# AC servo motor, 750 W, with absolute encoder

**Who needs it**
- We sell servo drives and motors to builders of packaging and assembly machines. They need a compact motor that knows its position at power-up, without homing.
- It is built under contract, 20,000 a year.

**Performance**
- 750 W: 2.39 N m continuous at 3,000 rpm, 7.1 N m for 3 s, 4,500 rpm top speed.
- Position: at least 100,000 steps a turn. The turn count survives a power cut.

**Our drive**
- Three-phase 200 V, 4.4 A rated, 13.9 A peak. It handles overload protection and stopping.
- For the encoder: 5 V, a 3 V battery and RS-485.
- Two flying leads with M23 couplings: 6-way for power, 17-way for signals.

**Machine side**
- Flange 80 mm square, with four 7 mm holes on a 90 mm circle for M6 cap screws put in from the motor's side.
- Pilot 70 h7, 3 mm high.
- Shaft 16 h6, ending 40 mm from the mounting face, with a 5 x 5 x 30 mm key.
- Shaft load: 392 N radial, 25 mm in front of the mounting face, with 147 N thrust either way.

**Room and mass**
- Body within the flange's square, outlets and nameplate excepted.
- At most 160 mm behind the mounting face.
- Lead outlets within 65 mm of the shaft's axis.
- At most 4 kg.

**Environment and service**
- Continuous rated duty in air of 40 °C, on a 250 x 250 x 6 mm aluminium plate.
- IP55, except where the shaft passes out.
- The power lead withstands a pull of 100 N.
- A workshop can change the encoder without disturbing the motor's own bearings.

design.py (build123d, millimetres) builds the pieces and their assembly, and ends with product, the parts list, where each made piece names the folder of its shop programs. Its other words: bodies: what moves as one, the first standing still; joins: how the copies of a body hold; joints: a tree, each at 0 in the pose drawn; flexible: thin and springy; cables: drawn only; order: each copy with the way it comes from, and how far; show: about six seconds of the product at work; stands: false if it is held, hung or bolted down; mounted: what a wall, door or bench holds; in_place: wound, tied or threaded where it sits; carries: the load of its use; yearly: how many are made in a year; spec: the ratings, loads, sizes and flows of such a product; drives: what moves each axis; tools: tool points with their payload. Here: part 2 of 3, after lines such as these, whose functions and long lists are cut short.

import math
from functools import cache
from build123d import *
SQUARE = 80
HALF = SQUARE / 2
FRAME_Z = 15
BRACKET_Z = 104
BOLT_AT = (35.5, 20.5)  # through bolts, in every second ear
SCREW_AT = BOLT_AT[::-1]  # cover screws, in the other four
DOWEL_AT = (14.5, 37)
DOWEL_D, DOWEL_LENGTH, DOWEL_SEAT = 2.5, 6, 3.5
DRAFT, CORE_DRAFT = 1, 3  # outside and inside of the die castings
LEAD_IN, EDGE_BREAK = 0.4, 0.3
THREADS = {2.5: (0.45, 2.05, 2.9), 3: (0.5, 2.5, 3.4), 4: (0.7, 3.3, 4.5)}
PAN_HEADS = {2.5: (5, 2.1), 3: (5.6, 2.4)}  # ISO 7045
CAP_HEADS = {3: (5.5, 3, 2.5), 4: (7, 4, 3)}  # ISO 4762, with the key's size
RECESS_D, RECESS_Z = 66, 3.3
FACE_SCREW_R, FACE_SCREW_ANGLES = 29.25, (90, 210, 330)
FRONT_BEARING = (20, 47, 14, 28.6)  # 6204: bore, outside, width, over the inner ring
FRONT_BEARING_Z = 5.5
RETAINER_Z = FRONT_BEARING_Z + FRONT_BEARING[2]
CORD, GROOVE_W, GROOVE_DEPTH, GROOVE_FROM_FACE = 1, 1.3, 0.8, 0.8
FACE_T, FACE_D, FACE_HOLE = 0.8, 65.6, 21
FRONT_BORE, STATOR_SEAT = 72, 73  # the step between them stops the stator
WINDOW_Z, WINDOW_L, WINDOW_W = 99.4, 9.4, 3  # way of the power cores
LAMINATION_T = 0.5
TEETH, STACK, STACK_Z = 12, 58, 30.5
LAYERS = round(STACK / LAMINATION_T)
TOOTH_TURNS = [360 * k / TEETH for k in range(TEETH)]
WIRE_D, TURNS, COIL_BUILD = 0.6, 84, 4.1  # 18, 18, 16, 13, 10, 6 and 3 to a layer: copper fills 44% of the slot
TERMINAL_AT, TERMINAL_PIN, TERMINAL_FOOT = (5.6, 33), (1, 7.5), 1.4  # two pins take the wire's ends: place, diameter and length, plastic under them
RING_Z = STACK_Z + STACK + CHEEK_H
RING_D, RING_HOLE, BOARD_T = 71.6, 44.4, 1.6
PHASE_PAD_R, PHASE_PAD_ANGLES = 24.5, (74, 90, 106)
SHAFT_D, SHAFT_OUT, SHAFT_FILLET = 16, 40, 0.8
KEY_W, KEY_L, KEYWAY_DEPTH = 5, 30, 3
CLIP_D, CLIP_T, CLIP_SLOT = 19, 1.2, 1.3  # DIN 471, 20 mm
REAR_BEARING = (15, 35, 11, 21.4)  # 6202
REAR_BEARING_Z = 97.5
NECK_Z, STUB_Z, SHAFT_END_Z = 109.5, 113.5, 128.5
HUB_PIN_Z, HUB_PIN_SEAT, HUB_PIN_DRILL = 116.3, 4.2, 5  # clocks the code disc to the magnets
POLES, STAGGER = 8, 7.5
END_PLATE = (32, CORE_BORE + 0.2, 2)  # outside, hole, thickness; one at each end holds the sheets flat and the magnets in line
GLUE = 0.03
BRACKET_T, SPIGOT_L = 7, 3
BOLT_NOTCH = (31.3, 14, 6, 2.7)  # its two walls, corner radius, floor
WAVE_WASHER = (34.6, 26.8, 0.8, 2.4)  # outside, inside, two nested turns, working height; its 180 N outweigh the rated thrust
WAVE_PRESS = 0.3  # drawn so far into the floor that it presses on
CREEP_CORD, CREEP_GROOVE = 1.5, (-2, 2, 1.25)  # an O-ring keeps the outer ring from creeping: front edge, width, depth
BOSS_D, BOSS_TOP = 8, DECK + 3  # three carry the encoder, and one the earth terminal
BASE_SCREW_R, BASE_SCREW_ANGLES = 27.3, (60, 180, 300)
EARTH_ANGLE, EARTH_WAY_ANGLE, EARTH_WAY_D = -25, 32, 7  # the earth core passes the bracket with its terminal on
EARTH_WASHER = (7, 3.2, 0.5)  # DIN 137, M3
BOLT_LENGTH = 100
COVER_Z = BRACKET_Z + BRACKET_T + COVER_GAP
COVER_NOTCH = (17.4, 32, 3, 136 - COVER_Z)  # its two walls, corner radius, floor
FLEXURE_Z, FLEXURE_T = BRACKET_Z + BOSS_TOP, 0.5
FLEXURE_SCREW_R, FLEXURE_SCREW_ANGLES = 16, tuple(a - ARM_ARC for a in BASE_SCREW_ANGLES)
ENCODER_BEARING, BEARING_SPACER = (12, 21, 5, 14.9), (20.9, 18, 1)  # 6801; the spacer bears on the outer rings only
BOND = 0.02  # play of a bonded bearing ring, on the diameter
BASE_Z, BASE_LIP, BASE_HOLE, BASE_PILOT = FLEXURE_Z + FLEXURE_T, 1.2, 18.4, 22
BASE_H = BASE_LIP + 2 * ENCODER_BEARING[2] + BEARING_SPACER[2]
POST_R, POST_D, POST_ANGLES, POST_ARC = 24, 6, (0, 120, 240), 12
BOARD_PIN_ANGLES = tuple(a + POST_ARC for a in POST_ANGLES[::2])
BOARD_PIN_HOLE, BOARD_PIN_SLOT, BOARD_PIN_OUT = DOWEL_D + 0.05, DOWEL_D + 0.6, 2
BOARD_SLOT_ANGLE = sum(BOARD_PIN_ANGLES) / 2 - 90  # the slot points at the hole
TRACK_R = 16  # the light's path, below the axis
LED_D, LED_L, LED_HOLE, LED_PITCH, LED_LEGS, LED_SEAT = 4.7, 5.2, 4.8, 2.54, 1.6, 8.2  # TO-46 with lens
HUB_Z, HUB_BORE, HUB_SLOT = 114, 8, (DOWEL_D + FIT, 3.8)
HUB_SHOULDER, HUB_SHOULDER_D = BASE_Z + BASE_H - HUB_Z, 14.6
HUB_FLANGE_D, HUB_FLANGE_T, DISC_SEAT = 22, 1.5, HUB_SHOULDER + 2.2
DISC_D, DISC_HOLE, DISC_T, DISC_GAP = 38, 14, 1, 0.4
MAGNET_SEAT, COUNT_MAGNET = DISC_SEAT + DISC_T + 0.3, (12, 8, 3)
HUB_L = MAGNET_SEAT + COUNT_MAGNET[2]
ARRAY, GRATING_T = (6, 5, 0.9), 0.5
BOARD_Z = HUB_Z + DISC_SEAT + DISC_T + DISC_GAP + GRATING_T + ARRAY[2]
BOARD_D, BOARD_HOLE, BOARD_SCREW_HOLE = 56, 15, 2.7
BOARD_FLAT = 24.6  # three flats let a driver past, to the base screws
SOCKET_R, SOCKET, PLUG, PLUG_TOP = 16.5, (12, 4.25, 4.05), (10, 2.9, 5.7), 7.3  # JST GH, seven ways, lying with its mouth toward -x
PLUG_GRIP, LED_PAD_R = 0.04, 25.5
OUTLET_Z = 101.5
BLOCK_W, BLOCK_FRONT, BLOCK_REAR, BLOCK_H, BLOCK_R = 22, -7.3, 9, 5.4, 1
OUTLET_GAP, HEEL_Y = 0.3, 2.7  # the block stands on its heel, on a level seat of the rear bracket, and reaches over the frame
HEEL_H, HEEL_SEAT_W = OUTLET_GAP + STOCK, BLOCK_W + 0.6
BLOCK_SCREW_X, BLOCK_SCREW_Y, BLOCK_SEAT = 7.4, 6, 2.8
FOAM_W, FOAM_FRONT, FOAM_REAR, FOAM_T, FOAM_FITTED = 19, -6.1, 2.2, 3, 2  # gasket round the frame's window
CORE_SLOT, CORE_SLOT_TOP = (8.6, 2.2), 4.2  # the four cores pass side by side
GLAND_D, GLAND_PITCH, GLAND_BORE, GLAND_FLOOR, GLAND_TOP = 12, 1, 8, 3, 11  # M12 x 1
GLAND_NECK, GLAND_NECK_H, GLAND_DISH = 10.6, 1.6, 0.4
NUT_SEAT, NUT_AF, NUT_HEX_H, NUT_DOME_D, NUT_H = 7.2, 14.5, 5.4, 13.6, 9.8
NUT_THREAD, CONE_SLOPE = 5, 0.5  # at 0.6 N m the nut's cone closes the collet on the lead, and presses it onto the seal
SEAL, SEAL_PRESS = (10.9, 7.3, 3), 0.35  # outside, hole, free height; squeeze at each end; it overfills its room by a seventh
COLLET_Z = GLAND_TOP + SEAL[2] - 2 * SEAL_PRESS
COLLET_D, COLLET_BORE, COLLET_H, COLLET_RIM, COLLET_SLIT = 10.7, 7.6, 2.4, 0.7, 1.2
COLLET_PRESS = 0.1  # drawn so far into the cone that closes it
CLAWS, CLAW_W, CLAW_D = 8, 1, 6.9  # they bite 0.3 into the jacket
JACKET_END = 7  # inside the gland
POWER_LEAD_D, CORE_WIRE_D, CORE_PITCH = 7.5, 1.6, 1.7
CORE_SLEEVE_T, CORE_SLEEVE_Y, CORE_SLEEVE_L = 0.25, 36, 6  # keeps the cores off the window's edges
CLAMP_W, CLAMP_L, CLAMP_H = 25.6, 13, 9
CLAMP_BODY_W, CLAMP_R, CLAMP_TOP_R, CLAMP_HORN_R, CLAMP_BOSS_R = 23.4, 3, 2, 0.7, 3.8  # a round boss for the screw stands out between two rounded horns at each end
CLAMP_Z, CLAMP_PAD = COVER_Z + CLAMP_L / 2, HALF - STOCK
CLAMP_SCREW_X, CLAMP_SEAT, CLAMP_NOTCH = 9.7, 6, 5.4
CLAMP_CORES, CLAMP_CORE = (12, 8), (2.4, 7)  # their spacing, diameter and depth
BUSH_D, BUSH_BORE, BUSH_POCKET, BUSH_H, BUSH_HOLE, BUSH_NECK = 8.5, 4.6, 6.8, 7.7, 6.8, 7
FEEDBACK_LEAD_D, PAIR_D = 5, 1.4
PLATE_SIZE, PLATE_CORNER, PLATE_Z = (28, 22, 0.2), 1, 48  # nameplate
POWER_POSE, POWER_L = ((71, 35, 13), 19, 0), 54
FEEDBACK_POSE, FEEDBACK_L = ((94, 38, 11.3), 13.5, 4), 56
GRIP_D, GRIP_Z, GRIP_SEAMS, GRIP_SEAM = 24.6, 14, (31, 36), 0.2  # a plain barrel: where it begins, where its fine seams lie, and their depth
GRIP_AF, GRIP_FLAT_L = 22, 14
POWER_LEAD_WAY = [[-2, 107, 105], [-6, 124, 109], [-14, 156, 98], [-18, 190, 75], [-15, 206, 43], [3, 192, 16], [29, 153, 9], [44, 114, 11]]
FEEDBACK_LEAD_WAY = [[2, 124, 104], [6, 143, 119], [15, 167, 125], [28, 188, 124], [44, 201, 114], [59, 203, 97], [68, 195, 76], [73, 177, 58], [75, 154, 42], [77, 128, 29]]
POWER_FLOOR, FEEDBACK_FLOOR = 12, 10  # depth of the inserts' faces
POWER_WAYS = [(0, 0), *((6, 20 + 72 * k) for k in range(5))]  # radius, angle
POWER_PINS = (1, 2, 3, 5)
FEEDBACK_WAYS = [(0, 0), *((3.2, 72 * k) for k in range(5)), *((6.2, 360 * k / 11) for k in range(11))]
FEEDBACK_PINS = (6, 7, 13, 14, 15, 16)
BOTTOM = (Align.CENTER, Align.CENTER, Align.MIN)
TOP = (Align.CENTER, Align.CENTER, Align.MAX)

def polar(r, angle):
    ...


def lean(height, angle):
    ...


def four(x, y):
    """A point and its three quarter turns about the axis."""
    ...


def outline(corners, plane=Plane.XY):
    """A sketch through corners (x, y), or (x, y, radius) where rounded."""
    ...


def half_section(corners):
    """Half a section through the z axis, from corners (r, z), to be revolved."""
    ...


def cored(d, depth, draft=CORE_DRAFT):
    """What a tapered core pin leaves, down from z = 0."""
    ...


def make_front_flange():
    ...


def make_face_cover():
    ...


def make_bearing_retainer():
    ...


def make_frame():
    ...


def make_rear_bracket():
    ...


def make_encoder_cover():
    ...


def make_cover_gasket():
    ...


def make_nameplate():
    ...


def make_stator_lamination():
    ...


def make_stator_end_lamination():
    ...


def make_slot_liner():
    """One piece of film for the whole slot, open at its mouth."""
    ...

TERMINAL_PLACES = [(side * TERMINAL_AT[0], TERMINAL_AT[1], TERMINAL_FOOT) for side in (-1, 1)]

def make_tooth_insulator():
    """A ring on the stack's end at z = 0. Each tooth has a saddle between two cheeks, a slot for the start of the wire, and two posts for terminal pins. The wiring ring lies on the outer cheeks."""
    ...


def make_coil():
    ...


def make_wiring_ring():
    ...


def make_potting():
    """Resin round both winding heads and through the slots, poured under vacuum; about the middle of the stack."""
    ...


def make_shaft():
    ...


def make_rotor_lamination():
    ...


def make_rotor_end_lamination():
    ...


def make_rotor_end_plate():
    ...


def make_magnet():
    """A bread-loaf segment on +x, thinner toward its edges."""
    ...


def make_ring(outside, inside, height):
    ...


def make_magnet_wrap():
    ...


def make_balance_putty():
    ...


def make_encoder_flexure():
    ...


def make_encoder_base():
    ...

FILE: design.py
def hub_profiles():
    """Corners (r, z) from the front face and from the rear face to the flange's rim, and of the bore."""
    body, shoulder, rim, edge = (ENCODER_BEARING[0] - BOND) / 2, HUB_SHOULDER_D / 2, HUB_FLANGE_D / 2, 0.3
    disc, magnet = DISC_HOLE / 2 - GLUE, COUNT_MAGNET[1] / 2 - GLUE  # before its cement sets, the disc is centred by its tracks and clocked to the slot
    front = [(body - edge, 0), (body, edge), (body, HUB_SHOULDER), (shoulder, HUB_SHOULDER), (shoulder, DISC_SEAT - HUB_FLANGE_T), (rim, DISC_SEAT - HUB_FLANGE_T)]
    rear = [(magnet - edge, HUB_L), (magnet, HUB_L - edge), (magnet, MAGNET_SEAT), (disc - edge, MAGNET_SEAT), (disc, MAGNET_SEAT - edge), (disc, DISC_SEAT), (rim, DISC_SEAT)]
    floor, hole = SHAFT_END_Z - HUB_Z, THREADS[3][2] / 2
    return front, rear, [(HUB_BORE / 2 + edge, 0), (HUB_BORE / 2, edge), (HUB_BORE / 2, floor), (hole, floor), (hole, HUB_L)]


def make_encoder_hub():
    front, rear, bore = hub_profiles()
    with BuildPart() as hub:
        revolve(half_section(front + rear[::-1] + bore[::-1]), Axis.Z)
        Box(HUB_SLOT[0], HUB_BORE, HUB_SLOT[1], align=(Align.CENTER, Align.MIN, Align.MIN), mode=Mode.SUBTRACT)  # for the shaft's pin
    return hub.part


def make_code_disc():
    return make_ring(DISC_D, DISC_HOLE, DISC_T)


def make_count_magnet():
    return make_ring(*COUNT_MAGNET)


def make_encoder_board():
    with BuildPart() as board:
        with BuildSketch():
            Circle(BOARD_D / 2)
            RegularPolygon(BOARD_FLAT, len(BASE_SCREW_ANGLES), major_radius=False, mode=Mode.INTERSECT)
            Circle(BOARD_HOLE / 2, mode=Mode.SUBTRACT)
            with Locations(*[polar(POST_R, a) for a in POST_ANGLES]):
                Circle(BOARD_SCREW_HOLE / 2, mode=Mode.SUBTRACT)
            with Locations(polar(POST_R, BOARD_PIN_ANGLES[1])):
                Circle(BOARD_PIN_HOLE / 2, mode=Mode.SUBTRACT)
            with Locations(polar(POST_R, BOARD_PIN_ANGLES[0])):
                SlotOverall(BOARD_PIN_SLOT, BOARD_PIN_HOLE, rotation=BOARD_SLOT_ANGLE, mode=Mode.SUBTRACT)
        extrude(amount=BOARD_T)
    return board.part


def make_encoder_led():
    """A can with a collimating lens. Its collar's top lies on z = 0."""
    with BuildPart() as led:
        revolve(half_section([(0, -0.5), (2.7, -0.5), (2.7, 0), (LED_D / 2, 0), (LED_D / 2, LED_L - 1.2), (LED_D / 2 - 0.2, LED_L - 1.2), (LED_D / 2 - 0.6, LED_L, 1.4), (0, LED_L)]), Axis.Z)
        with Locations((0, 0, -0.5)), GridLocations(LED_PITCH, 0, 2, 1):
            Cylinder(0.25, LED_LEGS, align=TOP)
    return led.part


def make_photodiode_array():
    with BuildPart() as array:
        Box(*ARRAY, align=TOP)
    return array.part


def make_grating():
    with BuildPart() as grating:
        Box(*ARRAY[:2], GRATING_T, align=TOP)
    return grating.part


def make_encoder_socket():
    with BuildPart() as socket:
        Box(*SOCKET, align=BOTTOM)
        with Locations((0, 0, PLUG_TOP - PLUG[2])):
            Box(PLUG[0] - PLUG_GRIP, *PLUG[1:], align=BOTTOM, mode=Mode.SUBTRACT)
            with Locations((0, -PLUG[1] / 2)):
                Box(3, 0.8, PLUG[2], align=BOTTOM, mode=Mode.SUBTRACT)  # keyway
    return socket.part


def make_encoder_plug():
    with BuildPart() as plug:
        Box(*PLUG, align=BOTTOM)
        with Locations((0, -PLUG[1] / 2)):
            Box(2.9, 0.7, PLUG[2], align=BOTTOM)  # key and latch
    return plug.part


# ---------------------------------------------------------------- lead outlets

def outlet_corners(width, front, rear, radius):
    return [(-width / 2, front, radius), (width / 2, front, radius), (width / 2, rear, radius), (-width / 2, rear, radius)]


BLOCK_SCREWS = [(-BLOCK_SCREW_X, BLOCK_SCREW_Y), (BLOCK_SCREW_X, BLOCK_SCREW_Y)]
WINDOW_Y = WINDOW_Z - OUTLET_Z
FOAM_CORNERS = outlet_corners(FOAM_W, FOAM_FRONT, FOAM_REAR, 0.6)


def block_hollow():
    """Under the block: the gasket's recess, and the cores' slot up into the gland's bore."""
    with BuildPart() as hollow:
        extrude(outline(outlet_corners(FOAM_W + 0.4, FOAM_FRONT - 0.2, FOAM_REAR + 0.2, 0.8)), FOAM_FITTED - OUTLET_GAP, taper=DRAFT)
        with BuildSketch():
            with Locations((0, WINDOW_Y)):
                SlotOverall(CORE_SLOT[0] + 0.2, CORE_SLOT[1] + 0.2)
        extrude(amount=CORE_SLOT_TOP, taper=DRAFT)
    return hollow.part


def block_moulding():
    head = PAN_HEADS[2.5][0] + 0.4
    with BuildPart() as block:
        extrude(outline(outlet_corners(BLOCK_W, BLOCK_FRONT, BLOCK_REAR, BLOCK_R)), BLOCK_H, taper=DRAFT)
        fillet(block.edges().group_by(Axis.Z)[-1], 0.5)
        extrude(outline(outlet_corners(BLOCK_W, HEEL_Y, BLOCK_REAR, BLOCK_R)), -HEEL_H, taper=DRAFT)
        for x in (BLOCK_SCREW_X - head / 2 - 0.1, -BLOCK_W + head / 2 + 0.1 - BLOCK_SCREW_X):  # the rear corners slope down to the screws
            extrude(outline([(2.5, BLOCK_H), (BLOCK_REAR - 1, BLOCK_SEAT), (BLOCK_REAR + 1, BLOCK_SEAT), (BLOCK_REAR + 1, BLOCK_H)], Plane.YZ.offset(x)), BLOCK_W, mode=Mode.SUBTRACT)
        with Locations(*[(x, y, BLOCK_SEAT) for x, y in BLOCK_SCREWS]):
            Cone(head / 2 - 0.1, head / 2, BLOCK_H, align=BOTTOM, mode=Mode.SUBTRACT)
            Cone(THREADS[2.5][2] / 2 + 0.05, THREADS[2.5][2] / 2, BLOCK_SEAT + HEEL_H, align=TOP, mode=Mode.SUBTRACT)
        with Locations((0, 0, GLAND_FLOOR)):
            Cylinder(GLAND_D / 2, GLAND_TOP - GLAND_FLOOR, align=BOTTOM)  # the gland's thread
        chamfer(block.edges().group_by(Axis.Z)[-1], LEAD_IN)
        with Locations((0, 0, GLAND_TOP)):
            add(cored(GLAND_BORE + 0.1, GLAND_TOP - GLAND_FLOOR, DRAFT / 1.5), mode=Mode.SUBTRACT)
            Cone(GLAND_BORE / 2, GLAND_NECK / 2 - 0.2, GLAND_DISH, align=TOP, mode=Mode.SUBTRACT)  # steers the seal onto the lead
        add(block_hollow(), mode=Mode.SUBTRACT)
        with BuildSketch(Plane.XY.offset(-HEEL_H)):
            with Locations((0, BLOCK_SCREW_Y)):
                RectangleRounded(BLOCK_SCREW_X - 1, 2.4, 0.6)
        extrude(amount=GLAND_FLOOR + HEEL_H, taper=DRAFT, mode=Mode.SUBTRACT)  # evens the wall
    return block.part


def make_outlet_block():
    with BuildPart() as block:
        add(block_moulding())
        with Locations((0, 0, BLOCK_H)):
            add(make_ring(GLAND_D + 2, GLAND_NECK, GLAND_NECK_H), mode=Mode.SUBTRACT)  # the nut can't run onto the thread's end
    return block.part


def make_outlet_gasket():
    """Closed-cell foam, drawn at its free thickness: the block squeezes it by a third."""
    with BuildPart() as gasket:
        extrude(outline(FOAM_CORNERS), FOAM_T)
        with BuildSketch():
            with Locations((0, WINDOW_Y)):
                SlotOverall(*CORE_SLOT)
        extrude(amount=FOAM_T, mode=Mode.SUBTRACT)
    return gasket.part


def nut_moulding():
    dome, core, mouth = NUT_DOME_D / 2, (GLAND_D - GLAND_PITCH) / 2, GLAND_BORE / 2 + 0.1
    on_cone = lambda r: (r, COLLET_Z + COLLET_RIM - NUT_SEAT + (COLLET_D / 2 - COLLET_PRESS - r) / CONE_SLOPE)
    with BuildPart() as moulding:
        with BuildSketch():
            RegularPolygon(NUT_AF / 2, 6, major_radius=False)
        extrude(amount=NUT_HEX_H, taper=DRAFT)
        revolve(half_section([(0, NUT_HEX_H), (dome + 0.1, NUT_HEX_H), (dome - 0.1, NUT_H, 1.8), (0, NUT_H)]), Axis.Z)
        revolve(half_section([(0, 0), (GLAND_D / 2 + 0.2, 0), (core + 0.05, 0.65), on_cone(core - 0.05), on_cone(mouth), (mouth, NUT_H), (0, NUT_H)]), Axis.Z, mode=Mode.SUBTRACT)
    return moulding.part


def make_gland_nut():
    with BuildPart() as nut:
        add(nut_moulding())
        Cylinder(GLAND_D / 2, NUT_THREAD, align=BOTTOM, mode=Mode.SUBTRACT)
    return nut.part


def make_gland_seal():
    """Drawn at its free size: the nut presses it onto the lead."""
    with BuildPart() as seal:
        add(make_ring(*SEAL))
    return seal.part


def make_gland_collet():
    """A slit cone with claws, which hold the lead against pull and twist. A pull draws it further into the nut's cone."""
    outer, top = COLLET_D / 2, COLLET_D / 2 - CONE_SLOPE * (COLLET_H - COLLET_RIM)
    with BuildPart() as collet:
        revolve(half_section([(COLLET_BORE / 2, 0), (outer, 0), (outer, COLLET_RIM), (top, COLLET_H), (COLLET_BORE / 2, COLLET_H)]), Axis.Z)
        with BuildSketch():
            with PolarLocations((CLAW_D + CLAW_W) / 2, CLAWS, 180 / CLAWS):
                Circle(CLAW_W / 2)
        extrude(amount=COLLET_H)
        Box(COLLET_SLIT, COLLET_D, COLLET_H, align=(Align.CENTER, Align.MIN, Align.MIN), mode=Mode.SUBTRACT)
    return collet.part


def make_lead_clamp():
    with BuildPart() as clamp:
        with BuildSketch():
            RectangleRounded(CLAMP_BODY_W, CLAMP_L, CLAMP_R)
        extrude(amount=CLAMP_H, taper=DRAFT)
        fillet(clamp.edges().group_by(Axis.Z)[-1], CLAMP_TOP_R)
        with BuildSketch():
            with GridLocations(2 * (CLAMP_SCREW_X + CLAMP_NOTCH / 2), 0, 2, 1):
                SlotCenterToCenter(CLAMP_NOTCH, CLAMP_NOTCH)
        extrude(amount=CLAMP_H + 1, taper=-DRAFT, mode=Mode.SUBTRACT)
        fillet([e for e in clamp.edges(Select.NEW) if e.center().Z > 1], CLAMP_HORN_R)
        with GridLocations(CLAMP_W - 2 * CLAMP_BOSS_R, 0, 2, 1):
            Cone(CLAMP_BOSS_R, CLAMP_BOSS_R - lean(CLAMP_SEAT, DRAFT), CLAMP_SEAT, align=BOTTOM)
        with GridLocations(2 * CLAMP_SCREW_X, 0, 2, 1):
            Cone(THREADS[2.5][2] / 2 + 0.1, THREADS[2.5][2] / 2, CLAMP_SEAT, align=BOTTOM, mode=Mode.SUBTRACT)
        revolve(half_section([(0, 0), (BUSH_D / 2 + 0.4, 0), (BUSH_D / 2 + 0.25, BUSH_POCKET, 0.4), (0, BUSH_POCKET)]), Axis.Z, mode=Mode.SUBTRACT)
        with Locations(Rot(180, 0, 0)), GridLocations(*CLAMP_CORES, 2, 2):
            add(cored(*CLAMP_CORE, DRAFT), mode=Mode.SUBTRACT)  # evens the wall
        Hole(FEEDBACK_LEAD_D / 2 + 0.3)
    return clamp.part


def make_lead_bush():
    """Drawn at its free size: it is tight on the lead, and the clamp presses it onto lead and cover."""
    hole, neck = BUSH_BORE / 2, BUSH_HOLE / 2
    with BuildPart() as bush:
        revolve(half_section([(hole, -BUSH_NECK), (neck - 0.1, -BUSH_NECK), (neck, 0), (BUSH_D / 2, 0), (BUSH_D / 2 - 0.1, BUSH_H), (hole, BUSH_H)]), Axis.Z)
    return bush.part


# ---------------------------------------------------------------- couplings: the mouth at z = 0, the lead at +z

def make_power_shell():
    with BuildPart() as shell:
        revolve(half_section([(9.8, 0), (10.4, 0), (10.6, 0.3), (10.6, 4.5), (11.5, 5.4), (11.5, 13), (12.1, 13), (12.5, 13.6), (12.5, 24), (12, 24.4), (12, 25.2), (13, 25.8),
                         (13, 29), (12.7, 29.3), (13, 29.6), (13, POWER_L - 8), (11.2, POWER_L - 7), (12, POWER_L - 6.4), (12, POWER_L, 1.5), (POWER_LEAD_D / 2, POWER_L),
                         (POWER_LEAD_D / 2, POWER_L - 10), (9.8, POWER_L - 12)]), Axis.Z)
        for z, across, count in ((15, 23, 4), (POWER_L - 5.5, 22, 6)):  # spanner flats, on the collar and on the cable nut
            with Locations((0, 0, z)), PolarLocations(across / 2 + 2, count, 110):
                Box(4, 12, 8, align=BOTTOM, mode=Mode.SUBTRACT)
    return shell.part


def make_power_insert():
    with BuildPart() as insert:
        revolve(half_section([(9.1, 0.3), (9.8, 0.3), (9.8, 26), (0, 26), (0, POWER_FLOOR), (9.1, POWER_FLOOR)]), Axis.Z)
        with Locations((0, 0, 3)), PolarLocations(8.9, 5, POWER_WAYS[1][1] + 36):
            Box(1.2, 1.4, POWER_FLOOR, align=BOTTOM)  # coding ribs
        for k, (r, angle) in enumerate(POWER_WAYS):
            with Locations((*polar(r, angle), POWER_FLOOR)):
                Cylinder(2.5 if k else 3.3, 1.5, align=TOP)
                Cylinder(1.9 if k else 2.7, 1.5, align=TOP, mode=Mode.SUBTRACT)
                Cylinder(1, 10, align=BOTTOM, mode=Mode.SUBTRACT)
    return insert.part


def make_pin(d, length):
    """A contact, from its rounded tip at z = 0."""
    with BuildPart() as pin:
        revolve(half_section([(0, 0), (d / 2, 0, 0.4 * d), (d / 2, length), (0, length)]), Axis.Z)
    return pin.part


def make_feedback_shell():
    with BuildPart() as shell:
        revolve(half_section([(9.4, 0), (10.2, 0), (10.5, 0.4), (10.5, 10.5), (11.2, 11), (11.2, 14), (10, 14), (10, 34), (8.2, 34), (8.2, FEEDBACK_FLOOR - 1), (8.8, FEEDBACK_FLOOR - 1),
                         (8.8, FEEDBACK_FLOOR + 1), (9.4, FEEDBACK_FLOOR + 1)]), Axis.Z)
        with Locations((0, -9.3, 0.5)):
            Box(1.4, 1.2, FEEDBACK_FLOOR + 1, align=BOTTOM)  # key
    return shell.part


def make_feedback_insert():
    with BuildPart() as insert:
        with Locations((0, 0, FEEDBACK_FLOOR)):
            Cylinder(8.2, 14, align=BOTTOM)
            with Locations(*[polar(*way) for way in FEEDBACK_WAYS]):
                Cylinder(0.95, 2, align=BOTTOM, mode=Mode.SUBTRACT)
                Cylinder(0.5, 10, align=BOTTOM, mode=Mode.SUBTRACT)
    return insert.part


def make_feedback_grip():
    r, lead = GRIP_D / 2, FEEDBACK_LEAD_D / 2
    seams = [corner for z in GRIP_SEAMS for corner in ((r, z - GRIP_SEAM), (r - GRIP_SEAM, z), (r, z + GRIP_SEAM))]
    with BuildPart() as grip:
        revolve(half_section([(10, GRIP_Z), (r, GRIP_Z, 0.6), *seams, (r, FEEDBACK_L, 3), (lead, FEEDBACK_L), (lead, FEEDBACK_L - 10), (10, FEEDBACK_L - 14)]), Axis.Z)
        with Locations((0, 0, GRIP_Z)), PolarLocations(GRIP_AF / 2 + 2, 2, 5):
            Box(4, 14, GRIP_FLAT_L, align=BOTTOM, mode=Mode.SUBTRACT)  # spanner flats
    return grip.part


# ---------------------------------------------------------------- standard parts

def make_pan_screw(d, length):
    across, high = PAN_HEADS[d]
    with BuildPart() as screw:
        revolve(half_section([(0, -length), (0.38 * d, -length), (d / 2, 0.12 * d - length), (d / 2, 0), (across / 2, 0), (across / 2, high, 0.6 * high), (0, high)]), Axis.Z)
        with Locations((0, 0, high)), PolarLocations(0, 2, 0, 180):
            Box(d, 0.22 * d, 0.6 * high, align=TOP, mode=Mode.SUBTRACT)  # cross recess
    return screw.part


def make_cap_screw(d, length):
    across, high, key = CAP_HEADS[d]
    with BuildPart() as screw:
        revolve(half_section([(0, -length), (0.38 * d, -length), (d / 2, 0.12 * d - length), (d / 2, 0), (across / 2, 0), (across / 2, 0.9 * high), (across / 2 - 0.1 * high, high), (0, high)]), Axis.Z)
        with BuildSketch(Plane.XY.offset(high)):
            RegularPolygon(key / 2, 6, major_radius=False)
        extrude(amount=-0.55 * high, mode=Mode.SUBTRACT)
    return screw.part


BALL_SHARE = 0.15  # a ball's radius over the difference of a bearing's diameters


def make_inner_ring(bore, outside, width, shoulder, edge=0.6):
    with BuildPart() as ring:
        revolve(half_section([(bore / 2, 0, edge), (shoulder / 2, 0), (shoulder / 2, width), (bore / 2, width, edge)]), Axis.Z)
        with Locations((0, 0, width / 2)):
            Torus((bore + outside) / 4, BALL_SHARE * (outside - bore) + 0.02, mode=Mode.SUBTRACT)  # raceway
    return ring.part


def make_outer_ring(bore, outside, width, shoulder, edge=0.6):
    """With the balls and both seals, which lie back from the ring's faces."""
    lip, land = shoulder / 2 + 0.3, (outside + bore - shoulder) / 2 + 0.4
    with BuildPart() as ring:
        revolve(half_section([(lip, 0.3), (land, 0.3), (land, 0), (outside / 2, 0, edge), (outside / 2, width, edge), (land, width), (land, width - 0.3), (lip, width - 0.3)]), Axis.Z)
        with Locations((0, 0, width / 2)):
            Torus((bore + outside) / 4, BALL_SHARE * (outside - bore))  # the row of balls
    return ring.part


def make_wave_washer():
    outside, inside, sheet, high = WAVE_WASHER
    wave = (high + WAVE_PRESS - sheet) / 2
    rims = [Edge.make_spline([(*polar(d / 2, a), wave + wave * math.cos(math.radians(3 * a))) for a in range(0, 360, 10)], periodic=True) for d in (inside, outside)]
    with BuildPart() as washer:
        extrude(Face.make_surface_from_curves(*rims), amount=sheet, dir=(0, 0, 1))
    return washer.part


def make_circlip():
    inner, lug, back, gap = CLIP_D / 2, 4, 2.6, 3.6
    across = (gap + lug) / 2
    with BuildPart() as clip:
        with BuildSketch():
            with Locations((0, 0.2 * back)):
                Circle(inner + 0.8 * back)
            with Locations((-across, -0.6 * inner), (across, -0.6 * inner)):
                Rectangle(lug, inner + lug, align=(Align.CENTER, Align.MAX))
            Circle(inner + lug, mode=Mode.INTERSECT)
            Circle(inner, mode=Mode.SUBTRACT)
            Rectangle(gap, inner + 2 * lug, align=(Align.CENTER, Align.MAX), mode=Mode.SUBTRACT)
            with Locations((0, -math.sqrt((inner + lug / 2) ** 2 - across**2))), GridLocations(2 * across, 0, 2, 1):
                Circle(1, mode=Mode.SUBTRACT)  # for the pliers
        extrude(amount=CLIP_T)
    return clip.part


def make_key():
    with BuildPart() as key:
        Box(KEY_W, KEY_W, KEY_L, align=(Align.CENTER, Align.MIN, Align.MIN))
        chamfer(key.edges().filter_by(Axis.Z), 0.3)
    return key.part


def make_core_sleeve():
    """Shrunk onto the four cores, which lie side by side."""
    with BuildPart() as sleeve:
        with BuildSketch():
            SlotCenterToCenter(3 * CORE_PITCH, CORE_PITCH + 2 * CORE_SLEEVE_T)
            SlotCenterToCenter(3 * CORE_PITCH, CORE_PITCH, mode=Mode.SUBTRACT)
        extrude(amount=CORE_SLEEVE_L)
    return sleeve.part


def make_bearing_spacer():
    return make_ring(*BEARING_SPACER)


def make_terminal_pin():
    d, length = TERMINAL_PIN
    with BuildPart() as pin:
        revolve(half_section([(0, 0), (d / 2 - 0.15, 0), (d / 2, 0.3), (d / 2, length - 0.6), (0.15, length), (0, length)]), Axis.Z)
    return pin.part


def make_earth_washer():
    return make_ring(*EARTH_WASHER)


def make_dowel():
    with BuildPart() as dowel:
        Cylinder(DOWEL_D / 2, DOWEL_LENGTH, align=BOTTOM)
        chamfer(dowel.edges().filter_by(GeomType.CIRCLE), 0.2)
    return dowel.part


def make_o_ring(bore):
    """On the floor of its groove in the spigot for that bore."""
    with BuildPart() as ring:
        Torus(bore / 2 - GROOVE_DEPTH / 2, CORD / 2)
    return ring.part


def make_creep_ring():
    with BuildPart() as ring:
        Torus((REAR_BEARING[1] + CREEP_GROOVE[2]) / 2, CREEP_CORD / 2)
    return ring.part


TERMINAL_T, TERMINAL_BARREL, TERMINAL_L = 0.75, 3.3, 15  # crimp ring terminal M3


def make_earth_terminal():
    with BuildPart() as terminal:
        with BuildSketch():
            Circle(5.7 / 2)
            Rectangle(4.8, 2.8, align=(Align.MIN, Align.CENTER))
            Circle(3.2 / 2, mode=Mode.SUBTRACT)
        extrude(amount=TERMINAL_T)
        with BuildSketch(Plane.YZ.offset(4.2)):
            with Locations((0, TERMINAL_BARREL / 2)):
                Circle(TERMINAL_BARREL / 2)
                Circle(TERMINAL_BARREL / 2 - TERMINAL_T, mode=Mode.SUBTRACT)
        extrude(amount=4.8)
    return terminal.part


def make_earth_sleeve():
    with BuildPart() as sleeve:
        with BuildSketch(Plane.YZ.offset(5)):
            with Locations((0, TERMINAL_BARREL / 2)):
                Circle(4.3 / 2)
                Circle(TERMINAL_BARREL / 2 + 0.03, mode=Mode.SUBTRACT)
        extrude(amount=TERMINAL_L - 5)
    return sleeve.part


# ---------------------------------------------------------------- places

MOTOR = Plane((0, 0, HALF), x_dir=(-1, 0, 0), z_dir=(0, 1, 0)).location
FLIP = Rot(0, 180, 0)


def at(z, xy=(0, 0), turn=0):
    return MOTOR * Pos(*xy, z) * Rot(0, 0, turn)


def lying(mouth, heading, rise):
    return Pos(*mouth) * Rot(0, 0, heading) * Rot(rise, 0, 0) * Plane((0, 0, 0), x_dir=(-1, 0, 0), z_dir=(0, 1, 0)).location


OUTLET = Pos(0, OUTLET_Z, SQUARE + OUTLET_GAP)
CLAMP = Pos(0, CLAMP_Z, HALF + CLAMP_PAD)
POWER, FEEDBACK = lying(*POWER_POSE), lying(*FEEDBACK_POSE)
EARTH = at(BRACKET_Z + BOSS_TOP, polar(BASE_SCREW_R, EARTH_ANGLE), EARTH_ANGLE + 102)
INLET = at(BOARD_Z + BOARD_T + SOCKET[1] / 2) * Plane((-SOCKET_R, 0, 0), x_dir=(0, 1, 0), z_dir=(-1, 0, 0)).location
ROWS = [at(STACK_Z + STACK / 2) * FLIP, at(STACK_Z + STACK / 2)]  # the rotor's two stacks, from the middle outward
ENCODER_BEARING_ZS = [BASE_Z + BASE_LIP, BASE_Z + BASE_H - ENCODER_BEARING[2]]
O_RING_OFF = GROOVE_FROM_FACE + GROOVE_W / 2

if __name__ == "__main__":
    lamination, insulator, coil, magnet = make_stator_lamination(), make_tooth_insulator(), make_coil(), make_magnet()
    face_screw, cover_screw, base_screw, bolt = make_pan_screw(3, 20), make_pan_screw(3, 30), make_pan_screw(3, 8), make_cap_screw(4, BOLT_LENGTH)
    small_screw, clamp_screw, dowel, putty = make_pan_screw(2.5, 8), make_pan_screw(2.5, 10), make_dowel(), make_balance_putty()
    rotor_lamination, rotor_end_lamination, end_plate = make_rotor_lamination(), make_rotor_end_lamination(), make_rotor_end_plate()
    liner, terminal_pin, flexure_screw = make_slot_liner(), make_terminal_pin(), make_pan_screw(2.5, 6)
    small_inner_ring, small_outer_ring = make_inner_ring(*ENCODER_BEARING, 0.3), make_outer_ring(*ENCODER_BEARING, 0.3)
    power_pin, feedback_pin = make_pin(2, POWER_FLOOR + 8), make_pin(1, FEEDBACK_FLOOR + 8)
    assembly = Compound(children=[
        at(0) * make_front_flange(),  # Front flange-1
        at(RECESS_Z) * make_face_cover(),  # Face cover-1
        *[at(RECESS_Z - FACE_T, polar(FACE_SCREW_R, a)) * FLIP * face_screw for a in FACE_SCREW_ANGLES],  # Face screw
        at(RETAINER_Z) * make_bearing_retainer(),  # Bearing retainer-1
        at(FRONT_BEARING_Z) * make_outer_ring(*FRONT_BEARING),  # Front bearing outer ring-1
        at(FRAME_Z + O_RING_OFF) * make_o_ring(FRONT_BORE),  # Front O-ring-1
        *[at(z, DOWEL_AT) * dowel for z in (FRAME_Z - DOWEL_SEAT, BRACKET_Z + DOWEL_SEAT - DOWEL_LENGTH)],  # Dowel
        at(FRAME_Z) * make_frame(),  # Frame-1

        Pos(0, PLATE_Z, SQUARE) * make_nameplate(),  # Nameplate-1
        *[at(STACK_Z + k * LAMINATION_T) * lamination for k in range(LAYERS - 1)],  # Stator lamination
        at(STACK_Z + STACK - LAMINATION_T) * make_stator_end_lamination(),  # Stator end lamination-1
        *[at(STACK_Z + STACK / 2, turn=a) * liner for a in TOOTH_TURNS],  # Slot liner
        *[place * insulator for place in (at(STACK_Z) * FLIP, at(STACK_Z + STACK))],  # Tooth insulator
        *[at(STACK_Z + STACK, turn=a) * Pos(*place) * terminal_pin for a in TOOTH_TURNS for place in TERMINAL_PLACES],  # Terminal pin
        *[at(STACK_Z + STACK / 2, turn=a) * coil for a in TOOTH_TURNS],  # Coil
        at(RING_Z) * make_wiring_ring(),  # Wiring ring-1
        at(STACK_Z + STACK / 2) * make_potting(),  # Potting-1
        at(0) * make_shaft(),  # Shaft-1
        at(-SHAFT_OUT, (0, SHAFT_D / 2 - KEYWAY_DEPTH)) * make_key(),  # Key-1
        at(FRONT_BEARING_Z - CLIP_T) * make_circlip(),  # Circlip-1
        at(FRONT_BEARING_Z) * make_inner_ring(*FRONT_BEARING),  # Front bearing inner ring-1
        *[row * Pos(0, 0, STACK / 2) * end_plate for row in ROWS],  # Rotor end plate
        *[row * Pos(0, 0, k * LAMINATION_T) * rotor_lamination for row in ROWS for k in range(LAYERS // 2 - 1)],  # Rotor lamination
        *[row * Pos(0, 0, STACK / 2 - LAMINATION_T) * rotor_end_lamination for row in ROWS],  # Rotor end lamination
        *[row * Rot(0, 0, 360 * k / POLES + STAGGER / 2) * magnet for row in ROWS for k in range(POLES)],  # Magnet
        at(STACK_Z) * make_magnet_wrap(),  # Magnet wrap-1
        *[row * Pos(0, 0, STACK / 2 + END_PLATE[2]) * putty for row in ROWS],  # Balance putty
        at(HUB_PIN_Z, (0, HUB_BORE / 2 - HUB_PIN_SEAT)) * Rot(-90, 0, 0) * dowel,  # Hub pin-1
        at(REAR_BEARING_Z) * make_inner_ring(*REAR_BEARING),  # Rear bearing inner ring-1
        at(REAR_BEARING_Z) * make_outer_ring(*REAR_BEARING),  # Rear bearing outer ring-1
        at(REAR_BEARING_Z + REAR_BEARING[2]) * make_wave_washer(),  # Wave washer-1
        at(BRACKET_Z) * make_rear_bracket(),  # Rear bracket-1
        at(BRACKET_Z - O_RING_OFF) * make_o_ring(STATOR_SEAT),  # Rear O-ring-1
        at(BRACKET_Z + CREEP_GROOVE[0] + CREEP_GROOVE[1] / 2) * make_creep_ring(),  # Bearing O-ring-1
        *[at(BRACKET_Z + BOLT_NOTCH[3], xy) * bolt for xy in four(*BOLT_AT)],  # Through bolt
        EARTH * make_earth_terminal(),  # Earth terminal-1
        EARTH * make_earth_sleeve(),  # Earth terminal sleeve-1
        EARTH * Pos(0, 0, TERMINAL_T) * make_earth_washer(),  # Earth washer-1
        EARTH * Pos(0, 0, TERMINAL_T + EARTH_WASHER[2]) * base_screw,  # Earth screw-1
        at(BASE_Z) * make_encoder_base(),  # Encoder base-1
        at(FLEXURE_Z) * make_encoder_flexure(),  # Encoder flexure-1
        *[at(FLEXURE_Z, polar(FLEXURE_SCREW_R, a)) * FLIP * flexure_screw for a in FLEXURE_SCREW_ANGLES],  # Flexure screw
        *[at(BASE_Z, polar(BASE_SCREW_R, a)) * base_screw for a in BASE_SCREW_ANGLES],  # Base screw
        at(BASE_Z + LED_SEAT, (0, -TRACK_R)) * make_encoder_led(),  # Encoder LED-1
        *[at(BOARD_Z + BOARD_PIN_OUT - DOWEL_LENGTH, polar(POST_R, a)) * dowel for a in BOARD_PIN_ANGLES],  # Board pin
        *[at(z) * small_outer_ring for z in ENCODER_BEARING_ZS],  # Encoder bearing outer ring
        *[at(z) * small_inner_ring for z in ENCODER_BEARING_ZS],  # Encoder bearing inner ring
        at(ENCODER_BEARING_ZS[0] + ENCODER_BEARING[2]) * make_bearing_spacer(),  # Bearing spacer-1
        at(HUB_Z) * make_encoder_hub(),  # Encoder hub-1
        at(HUB_Z + DISC_SEAT) * make_code_disc(),  # Code disc-1
        at(HUB_Z + MAGNET_SEAT) * make_count_magnet(),  # Turn count magnet-1
        at(HUB_Z + HUB_L) * make_cap_screw(3, 12),  # Hub screw-1
        at(BOARD_Z) * make_encoder_board(),  # Encoder board-1
        at(BOARD_Z, (0, -TRACK_R)) * make_photodiode_array(),  # Photodiode array-1
        at(BOARD_Z - ARRAY[2], (0, -TRACK_R)) * make_grating(),  # Grating-1
        INLET * make_encoder_socket(),  # Encoder socket-1
        INLET * Pos(0, 0, PLUG_TOP - PLUG[2]) * make_encoder_plug(),  # Encoder plug-1
        *[at(BOARD_Z + BOARD_T, polar(POST_R, a)) * small_screw for a in POST_ANGLES],  # Board screw
        at(BRACKET_Z + BRACKET_T) * make_cover_gasket(),  # Cover gasket-1
        at(COVER_Z) * make_encoder_cover(),  # Encoder cover-1
        *[at(COVER_Z + COVER_NOTCH[3], xy) * cover_screw for xy in four(*SCREW_AT)],  # Cover screw
        Pos(0, WINDOW_Z, HALF + CORE_SLEEVE_Y) * make_core_sleeve(),  # Core sleeve-1
        OUTLET * Pos(0, 0, -OUTLET_GAP) * make_outlet_gasket(),  # Outlet gasket-1
        OUTLET * make_outlet_block(),  # Outlet block-1
        *[OUTLET * Pos(x, y, BLOCK_SEAT) * small_screw for x, y in BLOCK_SCREWS],  # Outlet screw
        OUTLET * Pos(0, 0, GLAND_TOP - SEAL_PRESS) * make_gland_seal(),  # Gland seal-1
        OUTLET * Pos(0, 0, COLLET_Z) * make_gland_collet(),  # Gland collet-1
        OUTLET * Pos(0, 0, NUT_SEAT) * Rot(0, 0, 20) * make_gland_nut(),  # Gland nut-1
        CLAMP * make_lead_bush(),  # Lead bush-1
        CLAMP * make_lead_clamp(),  # Lead clamp-1
        *[CLAMP * Pos(x, 0, CLAMP_SEAT) * clamp_screw for x in (-CLAMP_SCREW_X, CLAMP_SCREW_X)],  # Clamp screw
        POWER * make_power_shell(),  # Power coupling shell-1
        POWER * make_power_insert(),  # Power coupling insert-1
        *[POWER * Pos(*polar(*POWER_WAYS[k]), 2) * power_pin for k in POWER_PINS],  # Power coupling pin
        FEEDBACK * make_feedback_shell(),  # Feedback coupling shell-1
        FEEDBACK * make_feedback_insert(),  # Feedback coupling insert-1
        FEEDBACK * make_feedback_grip(),  # Feedback coupling grip-1
        *[FEEDBACK * Pos(*polar(*FEEDBACK_WAYS[k]), 2) * feedback_pin for k in FEEDBACK_PINS],  # Feedback coupling pin
    ])


def world(place, point, way=None):
    """A cable's point, and its direction there, from a piece's coordinates."""
    spot = (place * Pos(*point)).position
    rounded = lambda v: [round(c, 2) for c in v]
    return ["frame", rounded(spot), *([rounded(((place * Pos(*way)).position - place.position).normalized())] if way else [])]


def heading_of(place, angle):
    """The way straight out from the axis at that angle."""
    return [round(c, 4) for c in (place * Pos(*polar(1, angle))).position - place.position]


def names(piece, count):
    return [f"{piece}-{k + 1}" for k in range(count)]


def put(copies, way=None, travel=20):
    return {"put": [copies] if isinstance(copies, str) else copies, **({"from": way, "travel": travel} if way else {})}


def out_of_lead(place):
    """A core's way from the white lead down through block, gasket and frame; place counts from the middle of the row."""
    heights = ((HALF + OUTLET_GAP + JACKET_END + 2, WINDOW_Z + 1.2), (CORE_SLEEVE_Y + CORE_SLEEVE_L, WINDOW_Z), (CORE_SLEEVE_Y, WINDOW_Z))
    return [world(MOTOR, (place * CORE_PITCH, y, z), (0, -1, 0)) for y, z in heights]


def phase_core(place, angle, colour):
    bend = 3 * CORE_WIRE_D
    (x, y), z = polar(PHASE_PAD_R, angle), RING_Z + BOARD_T / 3
    run = Vector(x - place * CORE_PITCH, y - CORE_SLEEVE_Y).normalized()
    return {"d": CORE_WIRE_D, "finish": f"{colour} plastic", "through": [
        *out_of_lead(place), world(MOTOR, (x - bend * run.X, y - bend * run.Y, z + bend), tuple(run)), world(MOTOR, (x, y, z), (0, 0, -1))]}


def earth_core():
    """Behind the winding, through the bracket, and on to its terminal under the encoder cover."""
    way = polar(BASE_SCREW_R, EARTH_WAY_ANGLE)
    return {"d": CORE_WIRE_D, "finish": "#7fb32a plastic", "through": [
        *out_of_lead(1.5), world(MOTOR, (12, 27.2, WINDOW_Z + 0.8), (1, -0.5, 0.15)), world(MOTOR, (*way, BRACKET_Z + BRACKET_T), (0.2, -0.4, 1)),
        world(EARTH, (TERMINAL_L, 0, TERMINAL_BARREL / 2), (-1, 0, 0)), world(EARTH, (6, 0, TERMINAL_BARREL / 2), (-1, 0, 0))]}


def signal_pair(place, colour):
    """From the black lead a quarter turn round the encoder to the plug, which leaves slack to lift the cover; place counts from the middle of the row."""
    out, back = (math.copysign(PAIR_D / 2 + 0.05, side) for side in (place, -math.sin(math.pi * place)))  # two by two in the bundle
    loop_r, neck = BOARD_D / 2 + 3.2 + out, CLAMP_PAD - BUSH_NECK
    around = lambda angle, z, rise: world(MOTOR, (*polar(loop_r, angle), z + back), (*polar(1, angle + 90), rise))
    return {"d": PAIR_D, "finish": f"{colour} plastic", "through": [
        *[world(MOTOR, (-out, y, CLAMP_Z + back), (0, -1, 0)) for y in (neck + 1, neck)], world(MOTOR, (-7, neck - 6.5 + out, CLAMP_Z + 2.5 + back), (-1, -0.2, 0.4)),
        around(135, BOARD_Z - 6, 0.6), around(159, BOARD_Z + 2, 0.35), world(INLET, (-place * PLUG[0] / 4.5, 0, PLUG_TOP), (0, 0, -1))]}


def led_wire(x, colour):
    z, bend = BASE_Z + LED_SEAT - LED_LEGS - 0.2, 3
    return {"d": 0.7, "finish": f"{colour} plastic", "through": [
        world(MOTOR, (x, -TRACK_R, z), (0, -1, 0)), world(MOTOR, (x, bend - LED_PAD_R, z), (0, -1, 0)),
        world(MOTOR, (x, -LED_PAD_R, z + bend), (0, 0, 1)), world(MOTOR, (x, -LED_PAD_R, BOARD_Z), (0, 0, 1))]}


def stacks(part, count, layers):
    """The copies of each stack, with its pierced lamination last."""
    sheets = names(f"{part} lamination", count * (layers - 1))
    return [[*sheets[k * (layers - 1):(k + 1) * (layers - 1)], f"{part} end lamination-{k + 1}"] for k in range(count)]


def pair(piece, k):
    return names(piece, 2 * k + 2)[-2:]


FRONT, REAR, ABOVE = [0, -1, 0], [0, 1, 0], [0, 0, 1]
STATOR_STACK, CORES = stacks("Stator", 1, LAYERS)[0], stacks("Rotor", 2, LAYERS // 2)
END_PLATES = names("Rotor end plate", 2)
MAGNET_ROWS = [names("Magnet", POLES), names("Magnet", 2 * POLES)[POLES:]]
LOCKED_SCREWS = [("Face screw", 3, "Bearing retainer-1"), ("Through bolt", 4, "Front flange-1"), ("Base screw", 3, "Rear bracket-1"), ("Hub screw", 1, "Shaft-1"),
                 ("Board screw", 3, "Encoder base-1"), ("Flexure screw", 3, "Encoder base-1"), ("Cover screw", 4, "Rear bracket-1"),
                 ("Outlet screw", 2, "Rear bracket-1"), ("Clamp screw", 2, "Encoder cover-1")]
POWER_COUPLING = "M23 power coupling, 6 ways with 4 pins, 630 V 28 A, IP67"
FEEDBACK_COUPLING = "M23 signal coupling, 17 ways with 6 pins and the screen on its shell, 125 V 9 A, IP67"
TERMINAL = "crimp ring terminal M3, red, 0.5-1.5 mm2"
BLACK_PAINT, BLACK_PLASTIC, BLACK_STEEL = "black paint", "black plastic", "blackened steel"

product = {
    "name": "AC servo motor, 80 mm flange, 750 W",
    "yearly": 20000,
    "pieces": {
        "Front flange": {"folder": "front_flange", "material": "aluminium A380", "finish": "bright aluminium", "inside": BLACK_PAINT},
        "Face cover": {"folder": "face_cover", "material": "steel DC01", "finish": "#4a4844 paint"},
        "Bearing retainer": {"folder": "bearing_retainer", "material": "mild steel S235", "finish": "zinc steel"},
        "Frame": {"folder": "frame", "material": "aluminium 6063-T6", "finish": BLACK_PAINT},
        "Rear bracket": {"folder": "rear_bracket", "material": "aluminium A380", "finish": BLACK_PAINT},
        "Encoder cover": {"folder": "encoder_cover", "material": "aluminium A380", "finish": BLACK_PAINT},
        "Cover gasket": {"folder": "cover_gasket", "material": "rubber NBR", "finish": "black rubber"},
        "Nameplate": {"folder": "nameplate", "material": "PET", "finish": "light grey plastic"},
        "Stator lamination": {"folder": "stator_lamination", "material": "electrical steel M400-50A", "finish": "steel"},
        "Stator end lamination": {"folder": "stator_end_lamination", "material": "electrical steel M400-50A", "finish": "steel"},
        "Tooth insulator": {"folder": "tooth_insulator", "material": "PBT-GF30 V0", "finish": "#e8dcb8 plastic"},
        "Wiring ring": {"folder": "wiring_ring", "material": "FR4", "finish": "green"},
        "Shaft": {"folder": "shaft", "material": "steel C45", "finish": "bright steel"},
        "Rotor lamination": {"folder": "rotor_lamination", "material": "electrical steel M400-50A", "finish": "steel"},
        "Rotor end lamination": {"folder": "rotor_end_lamination", "material": "electrical steel M400-50A", "finish": "steel"},
        "Rotor end plate": {"folder": "rotor_end_plate", "material": "aluminium 5052-H32", "finish": "aluminium"},
        "Encoder flexure": {"folder": "encoder_flexure", "material": "stainless spring steel 301", "finish": "stainless steel", "flexible": True},
        "Encoder base": {"folder": "encoder_base", "material": "aluminium A380", "finish": "aluminium"},
        "Encoder hub": {"folder": "encoder_hub", "material": "brass C360", "finish": "brass"},
        "Encoder board": {"folder": "encoder_board", "material": "FR4", "finish": "green"},
        "Outlet block": {"folder": "outlet_block", "material": "PA6-GF30 V0", "finish": BLACK_PLASTIC},
        "Outlet gasket": {"folder": "outlet_gasket", "material": "foam", "finish": "black rubber"},  # closed-cell NBR sponge
        "Gland nut": {"folder": "gland_nut", "material": "PA6-GF30 V0", "finish": BLACK_PLASTIC},
        "Gland seal": {"folder": "gland_seal", "material": "rubber NBR", "finish": "black rubber"},
        "Gland collet": {"folder": "gland_collet", "material": "PA6 V0", "finish": BLACK_PLASTIC, "flexible": True},
        "Lead clamp": {"folder": "lead_clamp", "material": "PA6-GF30 V0", "finish": BLACK_PLASTIC},
        "Lead bush": {"folder": "lead_bush", "material": "rubber NBR", "finish": "black rubber"},
        "Coil": {"bought": f"enamelled copper winding wire {WIRE_D} mm, class F, 12.3 m for {TURNS} turns", "material": "copper", "finish": "copper", "grams": 31.1},
        "Slot liner": {"bought": "slot insulation film DMD, polyester laminate, class F, 0.25 x 61 off the roll, cut at 39 and creased by the inserter", "material": "PET", "finish": "white plastic", "grams": 0.75, "flexible": True},
        "Terminal pin": {"bought": "bobbin pin 1 x 7.5, pointed, barbed at the foot, tinned brass", "material": "brass", "finish": "tin", "grams": 0.05},
        # The resin also fills the room between the turns, which its grams count and its shape leaves to the coils
        "Potting": {"bought": "filled epoxy potting resin, class F", "material": "epoxy resin", "finish": "#e6e2d6 plastic", "grams": 98},
        "Magnet": {"bought": "arc magnet NdFeB N45SH, 29 x 11 x 3, nickel plated, magnetised on the rotor", "material": "neodymium magnet", "finish": "nickel", "grams": 6},
        "Magnet wrap": {"bought": "glass banding tape 0.25 mm with epoxy, class F", "material": "glass fibre tape", "finish": "#c9bd8a plastic", "grams": 3},
        "Balance putty": {"bought": "epoxy balancing putty", "material": "epoxy resin", "finish": "blue plastic", "grams": 0.05},
        # Both motor bearings are sealed, greased for life and of clearance C3; the encoder's are shielded
        "Front bearing inner ring": {"bought": "BEARING 6204"},
        "Front bearing outer ring": {"bought": "BEARING 6204"},
        "Rear bearing inner ring": {"bought": "BEARING 6202"},
        "Rear bearing outer ring": {"bought": "BEARING 6202"},
        "Encoder bearing inner ring": {"bought": "BEARING 6801"},
        "Encoder bearing outer ring": {"bought": "BEARING 6801"},
        "Bearing spacer": {"bought": "outer-ring shim for 21 mm ball bearings, 18 x 20.9 x 1, steel", "material": "steel", "finish": "bright steel", "grams": 0.7},
        "Wave washer": {"bought": "nested wave spring washer for bearing 6202, two turns of 34.6 x 26.8 x 0.4, 4.3 high when free, 180 N at 2.4", "material": "spring steel", "finish": "bright steel", "grams": 2.35, "flexible": True},
        "Circlip": {"bought": "shaft circlip DIN 471 20 x 1.2, groove 19 x 1.3", "material": "spring steel", "finish": "blackened spring steel", "grams": 1.308},
        "Key": {"bought": "square-ended parallel key DIN6885 B 5 x 5 x 30, steel C45", "material": "steel C45", "finish": "bright steel", "grams": 5.8},
        "Front O-ring": {"bought": "ORING 70x1", "material": "rubber NBR"},
        "Rear O-ring": {"bought": "ORING 71x1", "material": "rubber NBR"},
        "Bearing O-ring": {"bought": "ORING 35x1.5", "material": "rubber NBR"},
        "Dowel": {"bought": "ISO2338 2.5x6"},
        "Hub pin": {"bought": "ISO2338 2.5x6"},
        "Board pin": {"bought": "ISO2338 2.5x6"},
        "Face screw": {"bought": "ISO7045 M3x20", "finish": BLACK_STEEL},
        "Through bolt": {"bought": "ISO4762 M4x100", "finish": BLACK_STEEL},
        "Cover screw": {"bought": "ISO7045 M3x30", "finish": BLACK_STEEL},
        "Base screw": {"bought": "ISO7045 M3x8"},
        "Earth screw": {"bought": "ISO7045 M3x8"},
        "Core sleeve": {"bought": "heat-shrink sleeve 6.4 mm, polyolefin, 600 V, 135 C, 6 long", "material": "pp", "finish": BLACK_PLASTIC, "grams": 0.03, "flexible": True},
        "Earth washer": {"bought": "DIN137 M3"},
        "Flexure screw": {"bought": "ISO7045 M2.5x6"},
        "Hub screw": {"bought": "ISO4762 M3x12"},
        "Board screw": {"bought": "ISO7045 M2.5x8"},
        "Outlet screw": {"bought": "ISO7045 M2.5x8", "finish": BLACK_STEEL},
        "Clamp screw": {"bought": "ISO7045 M2.5x10"},
        "Earth terminal": {"bought": TERMINAL, "material": "copper, tinned", "finish": "tin", "grams": 0.42},
        "Earth terminal sleeve": {"bought": TERMINAL, "material": "pa6", "finish": "red plastic", "grams": 0.07},
        "Code disc": {"bought": "encoder code disc, chrome on glass, 38 x 14 x 1, nonius tracks of 512, 511 and 496 lines", "material": "glass", "finish": "clear", "grams": 2.5},
        "Grating": {"bought": "encoder reticle, chrome on glass, 6 x 5 x 0.5, windows within 2 x 3.3", "material": "glass", "finish": "clear", "grams": 0.04},
        "Photodiode array": {"bought": "photodiode array chip with amplifiers, three sine and cosine pairs, 3.3 V, 125 C", "material": "epoxy", "finish": BLACK_PLASTIC, "grams": 0.06},
        "Encoder LED": {"bought": "infrared encoder LED, TO-46 with collimating lens, parallel beam of 4 mm, 850 nm, 20 mA, 0.03 W, 125 C", "material": "steel", "finish": "nickel", "grams": 0.3},
        "Turn count magnet": {"bought": "ring magnet 12 x 8 x 3, magnetised across, neodymium N35SH", "material": "neodymium magnet", "finish": "nickel", "grams": 1.41},
        "Encoder socket": {"bought": "board socket JST GH, 7 ways, side entry, 50 V 1 A", "material": "pa6", "finish": "#efe8d4 plastic", "grams": 0.2},
        "Encoder plug": {"bought": "crimp plug JST GH, 7 ways, keyed and latching, 50 V 1 A", "material": "pbt", "finish": "white plastic", "grams": 0.15},
        "Power coupling shell": {"bought": POWER_COUPLING, "material": "brass", "finish": "nickel", "grams": 103},
        "Power coupling insert": {"bought": POWER_COUPLING, "material": "pa6", "finish": "#2a9fd8 plastic", "grams": 6},
        "Power coupling pin": {"bought": POWER_COUPLING, "material": "brass", "finish": "gold", "grams": 0.5},
        "Feedback coupling shell": {"bought": FEEDBACK_COUPLING, "material": "brass", "finish": "nickel", "grams": 29},
        "Feedback coupling insert": {"bought": FEEDBACK_COUPLING, "material": "pbt", "finish": BLACK_PLASTIC, "grams": 4},
        "Feedback coupling grip": {"bought": FEEDBACK_COUPLING, "material": "pa6", "finish": "#333336 plastic", "grams": 13},
        "Feedback coupling pin": {"bought": FEEDBACK_COUPLING, "material": "brass", "finish": "gold", "grams": 0.12},
    },
    "bodies": {
        "frame": ["Frame-1"],
        "rotor": ["Shaft-1", "Key-1", "Circlip-1", "Front bearing inner ring-1", "Rear bearing inner ring-1", *END_PLATES, *CORES[0], *CORES[1], *names("Magnet", 2 * POLES), "Magnet wrap-1",
                  *names("Balance putty", 2), "Hub pin-1", "Encoder hub-1", *names("Encoder bearing inner ring", 2), "Code disc-1", "Turn count magnet-1", "Hub screw-1"],
    },
    "joins": [
        *[[a, b, "press"] for stack in (STATOR_STACK, *CORES) for a, b in zip(stack, stack[1:])],  # peg in pit
        *[[pin, piece, how] for k in range(TEETH) for pin in pair("Terminal pin", k)
          for piece, how in (("Tooth insulator-2", "press"), (f"Coil-{k + 1}", "solder"), ("Wiring ring-1", "solder"))],
        [STATOR_STACK[LAYERS // 2], "Frame-1", "press"],
        *[[copy, "Potting-1", "glue"] for copy in ("Frame-1", "Wiring ring-1", *names("Coil", TEETH), *names("Slot liner", TEETH), *names("Tooth insulator", 2), STATOR_STACK[0])],
        *[[copy, "Shaft-1", "press"] for copy in (CORES[0][0], CORES[1][0], "Front bearing inner ring-1", "Rear bearing inner ring-1", "Key-1", "Hub pin-1")],
        ["Circlip-1", "Shaft-1", "snap"],
        *[[copy, plate, "glue"] for row, stack, plate in zip(MAGNET_ROWS, CORES, END_PLATES) for copy in (stack[-1], *row)],
        *[["Magnet wrap-1", magnet, "glue"] for magnet in names("Magnet", 2 * POLES)],
        ["Balance putty-1", "Rotor end plate-1", "glue"], ["Balance putty-2", "Rotor end plate-2", "glue"],
        ["Dowel-1", "Front flange-1", "press"], ["Dowel-2", "Rear bracket-1", "press"],
        *[[pin, "Encoder base-1", "press"] for pin in names("Board pin", 2)],
        # Retaining compound, which sets while a weight of 15 N presses the two inner rings together
        *[[ring, piece, "glue"] for kind, piece in (("outer", "Encoder base-1"), ("inner", "Encoder hub-1")) for ring in names(f"Encoder bearing {kind} ring", 2)],
        ["Code disc-1", "Encoder hub-1", "glue"], ["Turn count magnet-1", "Encoder hub-1", "glue"],
        *[[screw, piece, "glue"] for kind, count, piece in LOCKED_SCREWS for screw in names(kind, count)],  # medium thread locker, which a driver undoes
        ["Encoder LED-1", "Encoder base-1", "glue"], ["Grating-1", "Photodiode array-1", "glue"],  # the grating is set on a jig, from the board's two pin holes
        ["Photodiode array-1", "Encoder board-1", "solder"], ["Encoder socket-1", "Encoder board-1", "solder"],
        ["Encoder plug-1", "Encoder socket-1", "press"],  # its contacts grip, and its own latch holds it
        ["Nameplate-1", "Frame-1", "glue"],
    ],
    "joints": [{"name": "shaft", "type": "hinge", "on": "frame", "moves": "rotor", "at": [0, FRONT_BEARING_Z + FRONT_BEARING[2] / 2, HALF], "axis": FRONT}],
    # A phase is two parallel paths, each of two coils of 84 turns. They give, with magnets at 90 C, 2.5 N m at 4.4 A and 7.2 N m at 13.9 A; 4500 rpm take 190 V
    # A phase has 0.75 ohm: 59 W of hot copper and 25 W of iron and seals bring the frame to 93 C, on a 250 x 250 x 6 plate in air of 40 C
    "drives": [{"joint": "shaft", "by": ["Coil-1", "Magnet-1"], "rated": 2.39, "peak": 7.1, "speed": 4500 * 6, "brake": False}],
    "tools": [{"on": "Shaft-1", "at": [0, KEY_L / 2 - SHAFT_OUT, HALF], "payload_kg": 40}],
    # Rails, all from the servo drive in its own cabinet, which also holds the fuses, the current and overload limits, the contactor and the stop circuit:
    #   3 x 200 V, 4.4 A rated and 13.9 A peak: power coupling (28 A), white lead 4 x 0.75 mm2, cores U V W, wiring ring, twelve coils in star
    #   earth: power coupling, green and yellow core, ring terminal on a bare boss behind the rear bracket; bare joint faces and the through bolts lead on to frame and flange
    #   5 V, 0.1 A: feedback coupling, black lead, red pair, encoder plug; the board makes 3.3 V for its chips and regulates the LED's current over two wires
    #   3 V battery, 10 uA: orange pair, keeps the turn count while the 5 V are off
    #   position, RS-485: blue pair, from the board's line driver to the drive's encoder input
    #   screen: the feedback coupling's shell, the black lead's braid, green tail, the plug's seventh way, the pad under a board screw, encoder base, flexure, rear bracket
    "cables": [
        {"d": POWER_LEAD_D, "finish": "#f1eee4 plastic", "through": [
            world(OUTLET, (0, 0, JACKET_END), (0, 0, 1)), world(OUTLET, (0, 0, NUT_SEAT + NUT_H - 2), (0, 0, 1)), *[["frame", spot] for spot in POWER_LEAD_WAY],
            world(POWER, (0, 0, POWER_L), (0, 0, -1)), world(POWER, (0, 0, POWER_L - 8), (0, 0, -1))]},
        {"d": FEEDBACK_LEAD_D, "finish": "#3a3a3e rubber", "through": [
            world(CLAMP, (0, 0, -BUSH_NECK), (0, 0, 1)), world(CLAMP, (0, 0, CLAMP_H), (0, 0, 1)), *[["frame", spot] for spot in FEEDBACK_LEAD_WAY],
            world(FEEDBACK, (0, 0, FEEDBACK_L), (0, 0, -1)), world(FEEDBACK, (0, 0, FEEDBACK_L - 8), (0, 0, -1))]},
        *[phase_core(place, angle, colour) for place, angle, colour in zip((0.5, -0.5, -1.5), PHASE_PAD_ANGLES, ("red", "white", "blue"))],
        earth_core(),
        *[signal_pair(place, colour) for place, colour in ((-1.5, "red"), (-0.5, "orange"), (0.5, "blue"), (1.5, "green"))],
        *[led_wire(side * LED_PITCH / 2, colour) for side, colour in ((-1, "black"), (1, "red"))],
    ],
    # Each stack leaves the die whole: the punch presses every sheet onto the one before
    "order": [
        {"group": "pinned insulator", "steps": [put("Tooth insulator-2"), put(names("Terminal pin", 2 * TEETH), REAR, 8)]},
        {"group": "stator", "steps": [
            put(STATOR_STACK[-1]), *[put(sheet, FRONT, 2) for sheet in STATOR_STACK[-2::-1]],
            put(names("Slot liner", TEETH), REAR, 65), put("Tooth insulator-1", FRONT, 5), put("@pinned insulator", REAR, 5),
            *[{"put": [coil], "in_place": "wound"} for coil in names("Coil", TEETH)], put("Wiring ring-1", REAR)]},
        {"group": "wound frame", "steps": [put("Frame-1"), put("@stator", REAR, 90), put("Core sleeve-1", ABOVE), {"put": ["Potting-1"], "in_place": "poured"}]},
        *[{"group": f"core {k + 1}", "steps": [put(stack[-1]), *[put(sheet, way, 2) for sheet in stack[-2::-1]]]} for k, (stack, way) in enumerate(zip(CORES, (REAR, FRONT)))],
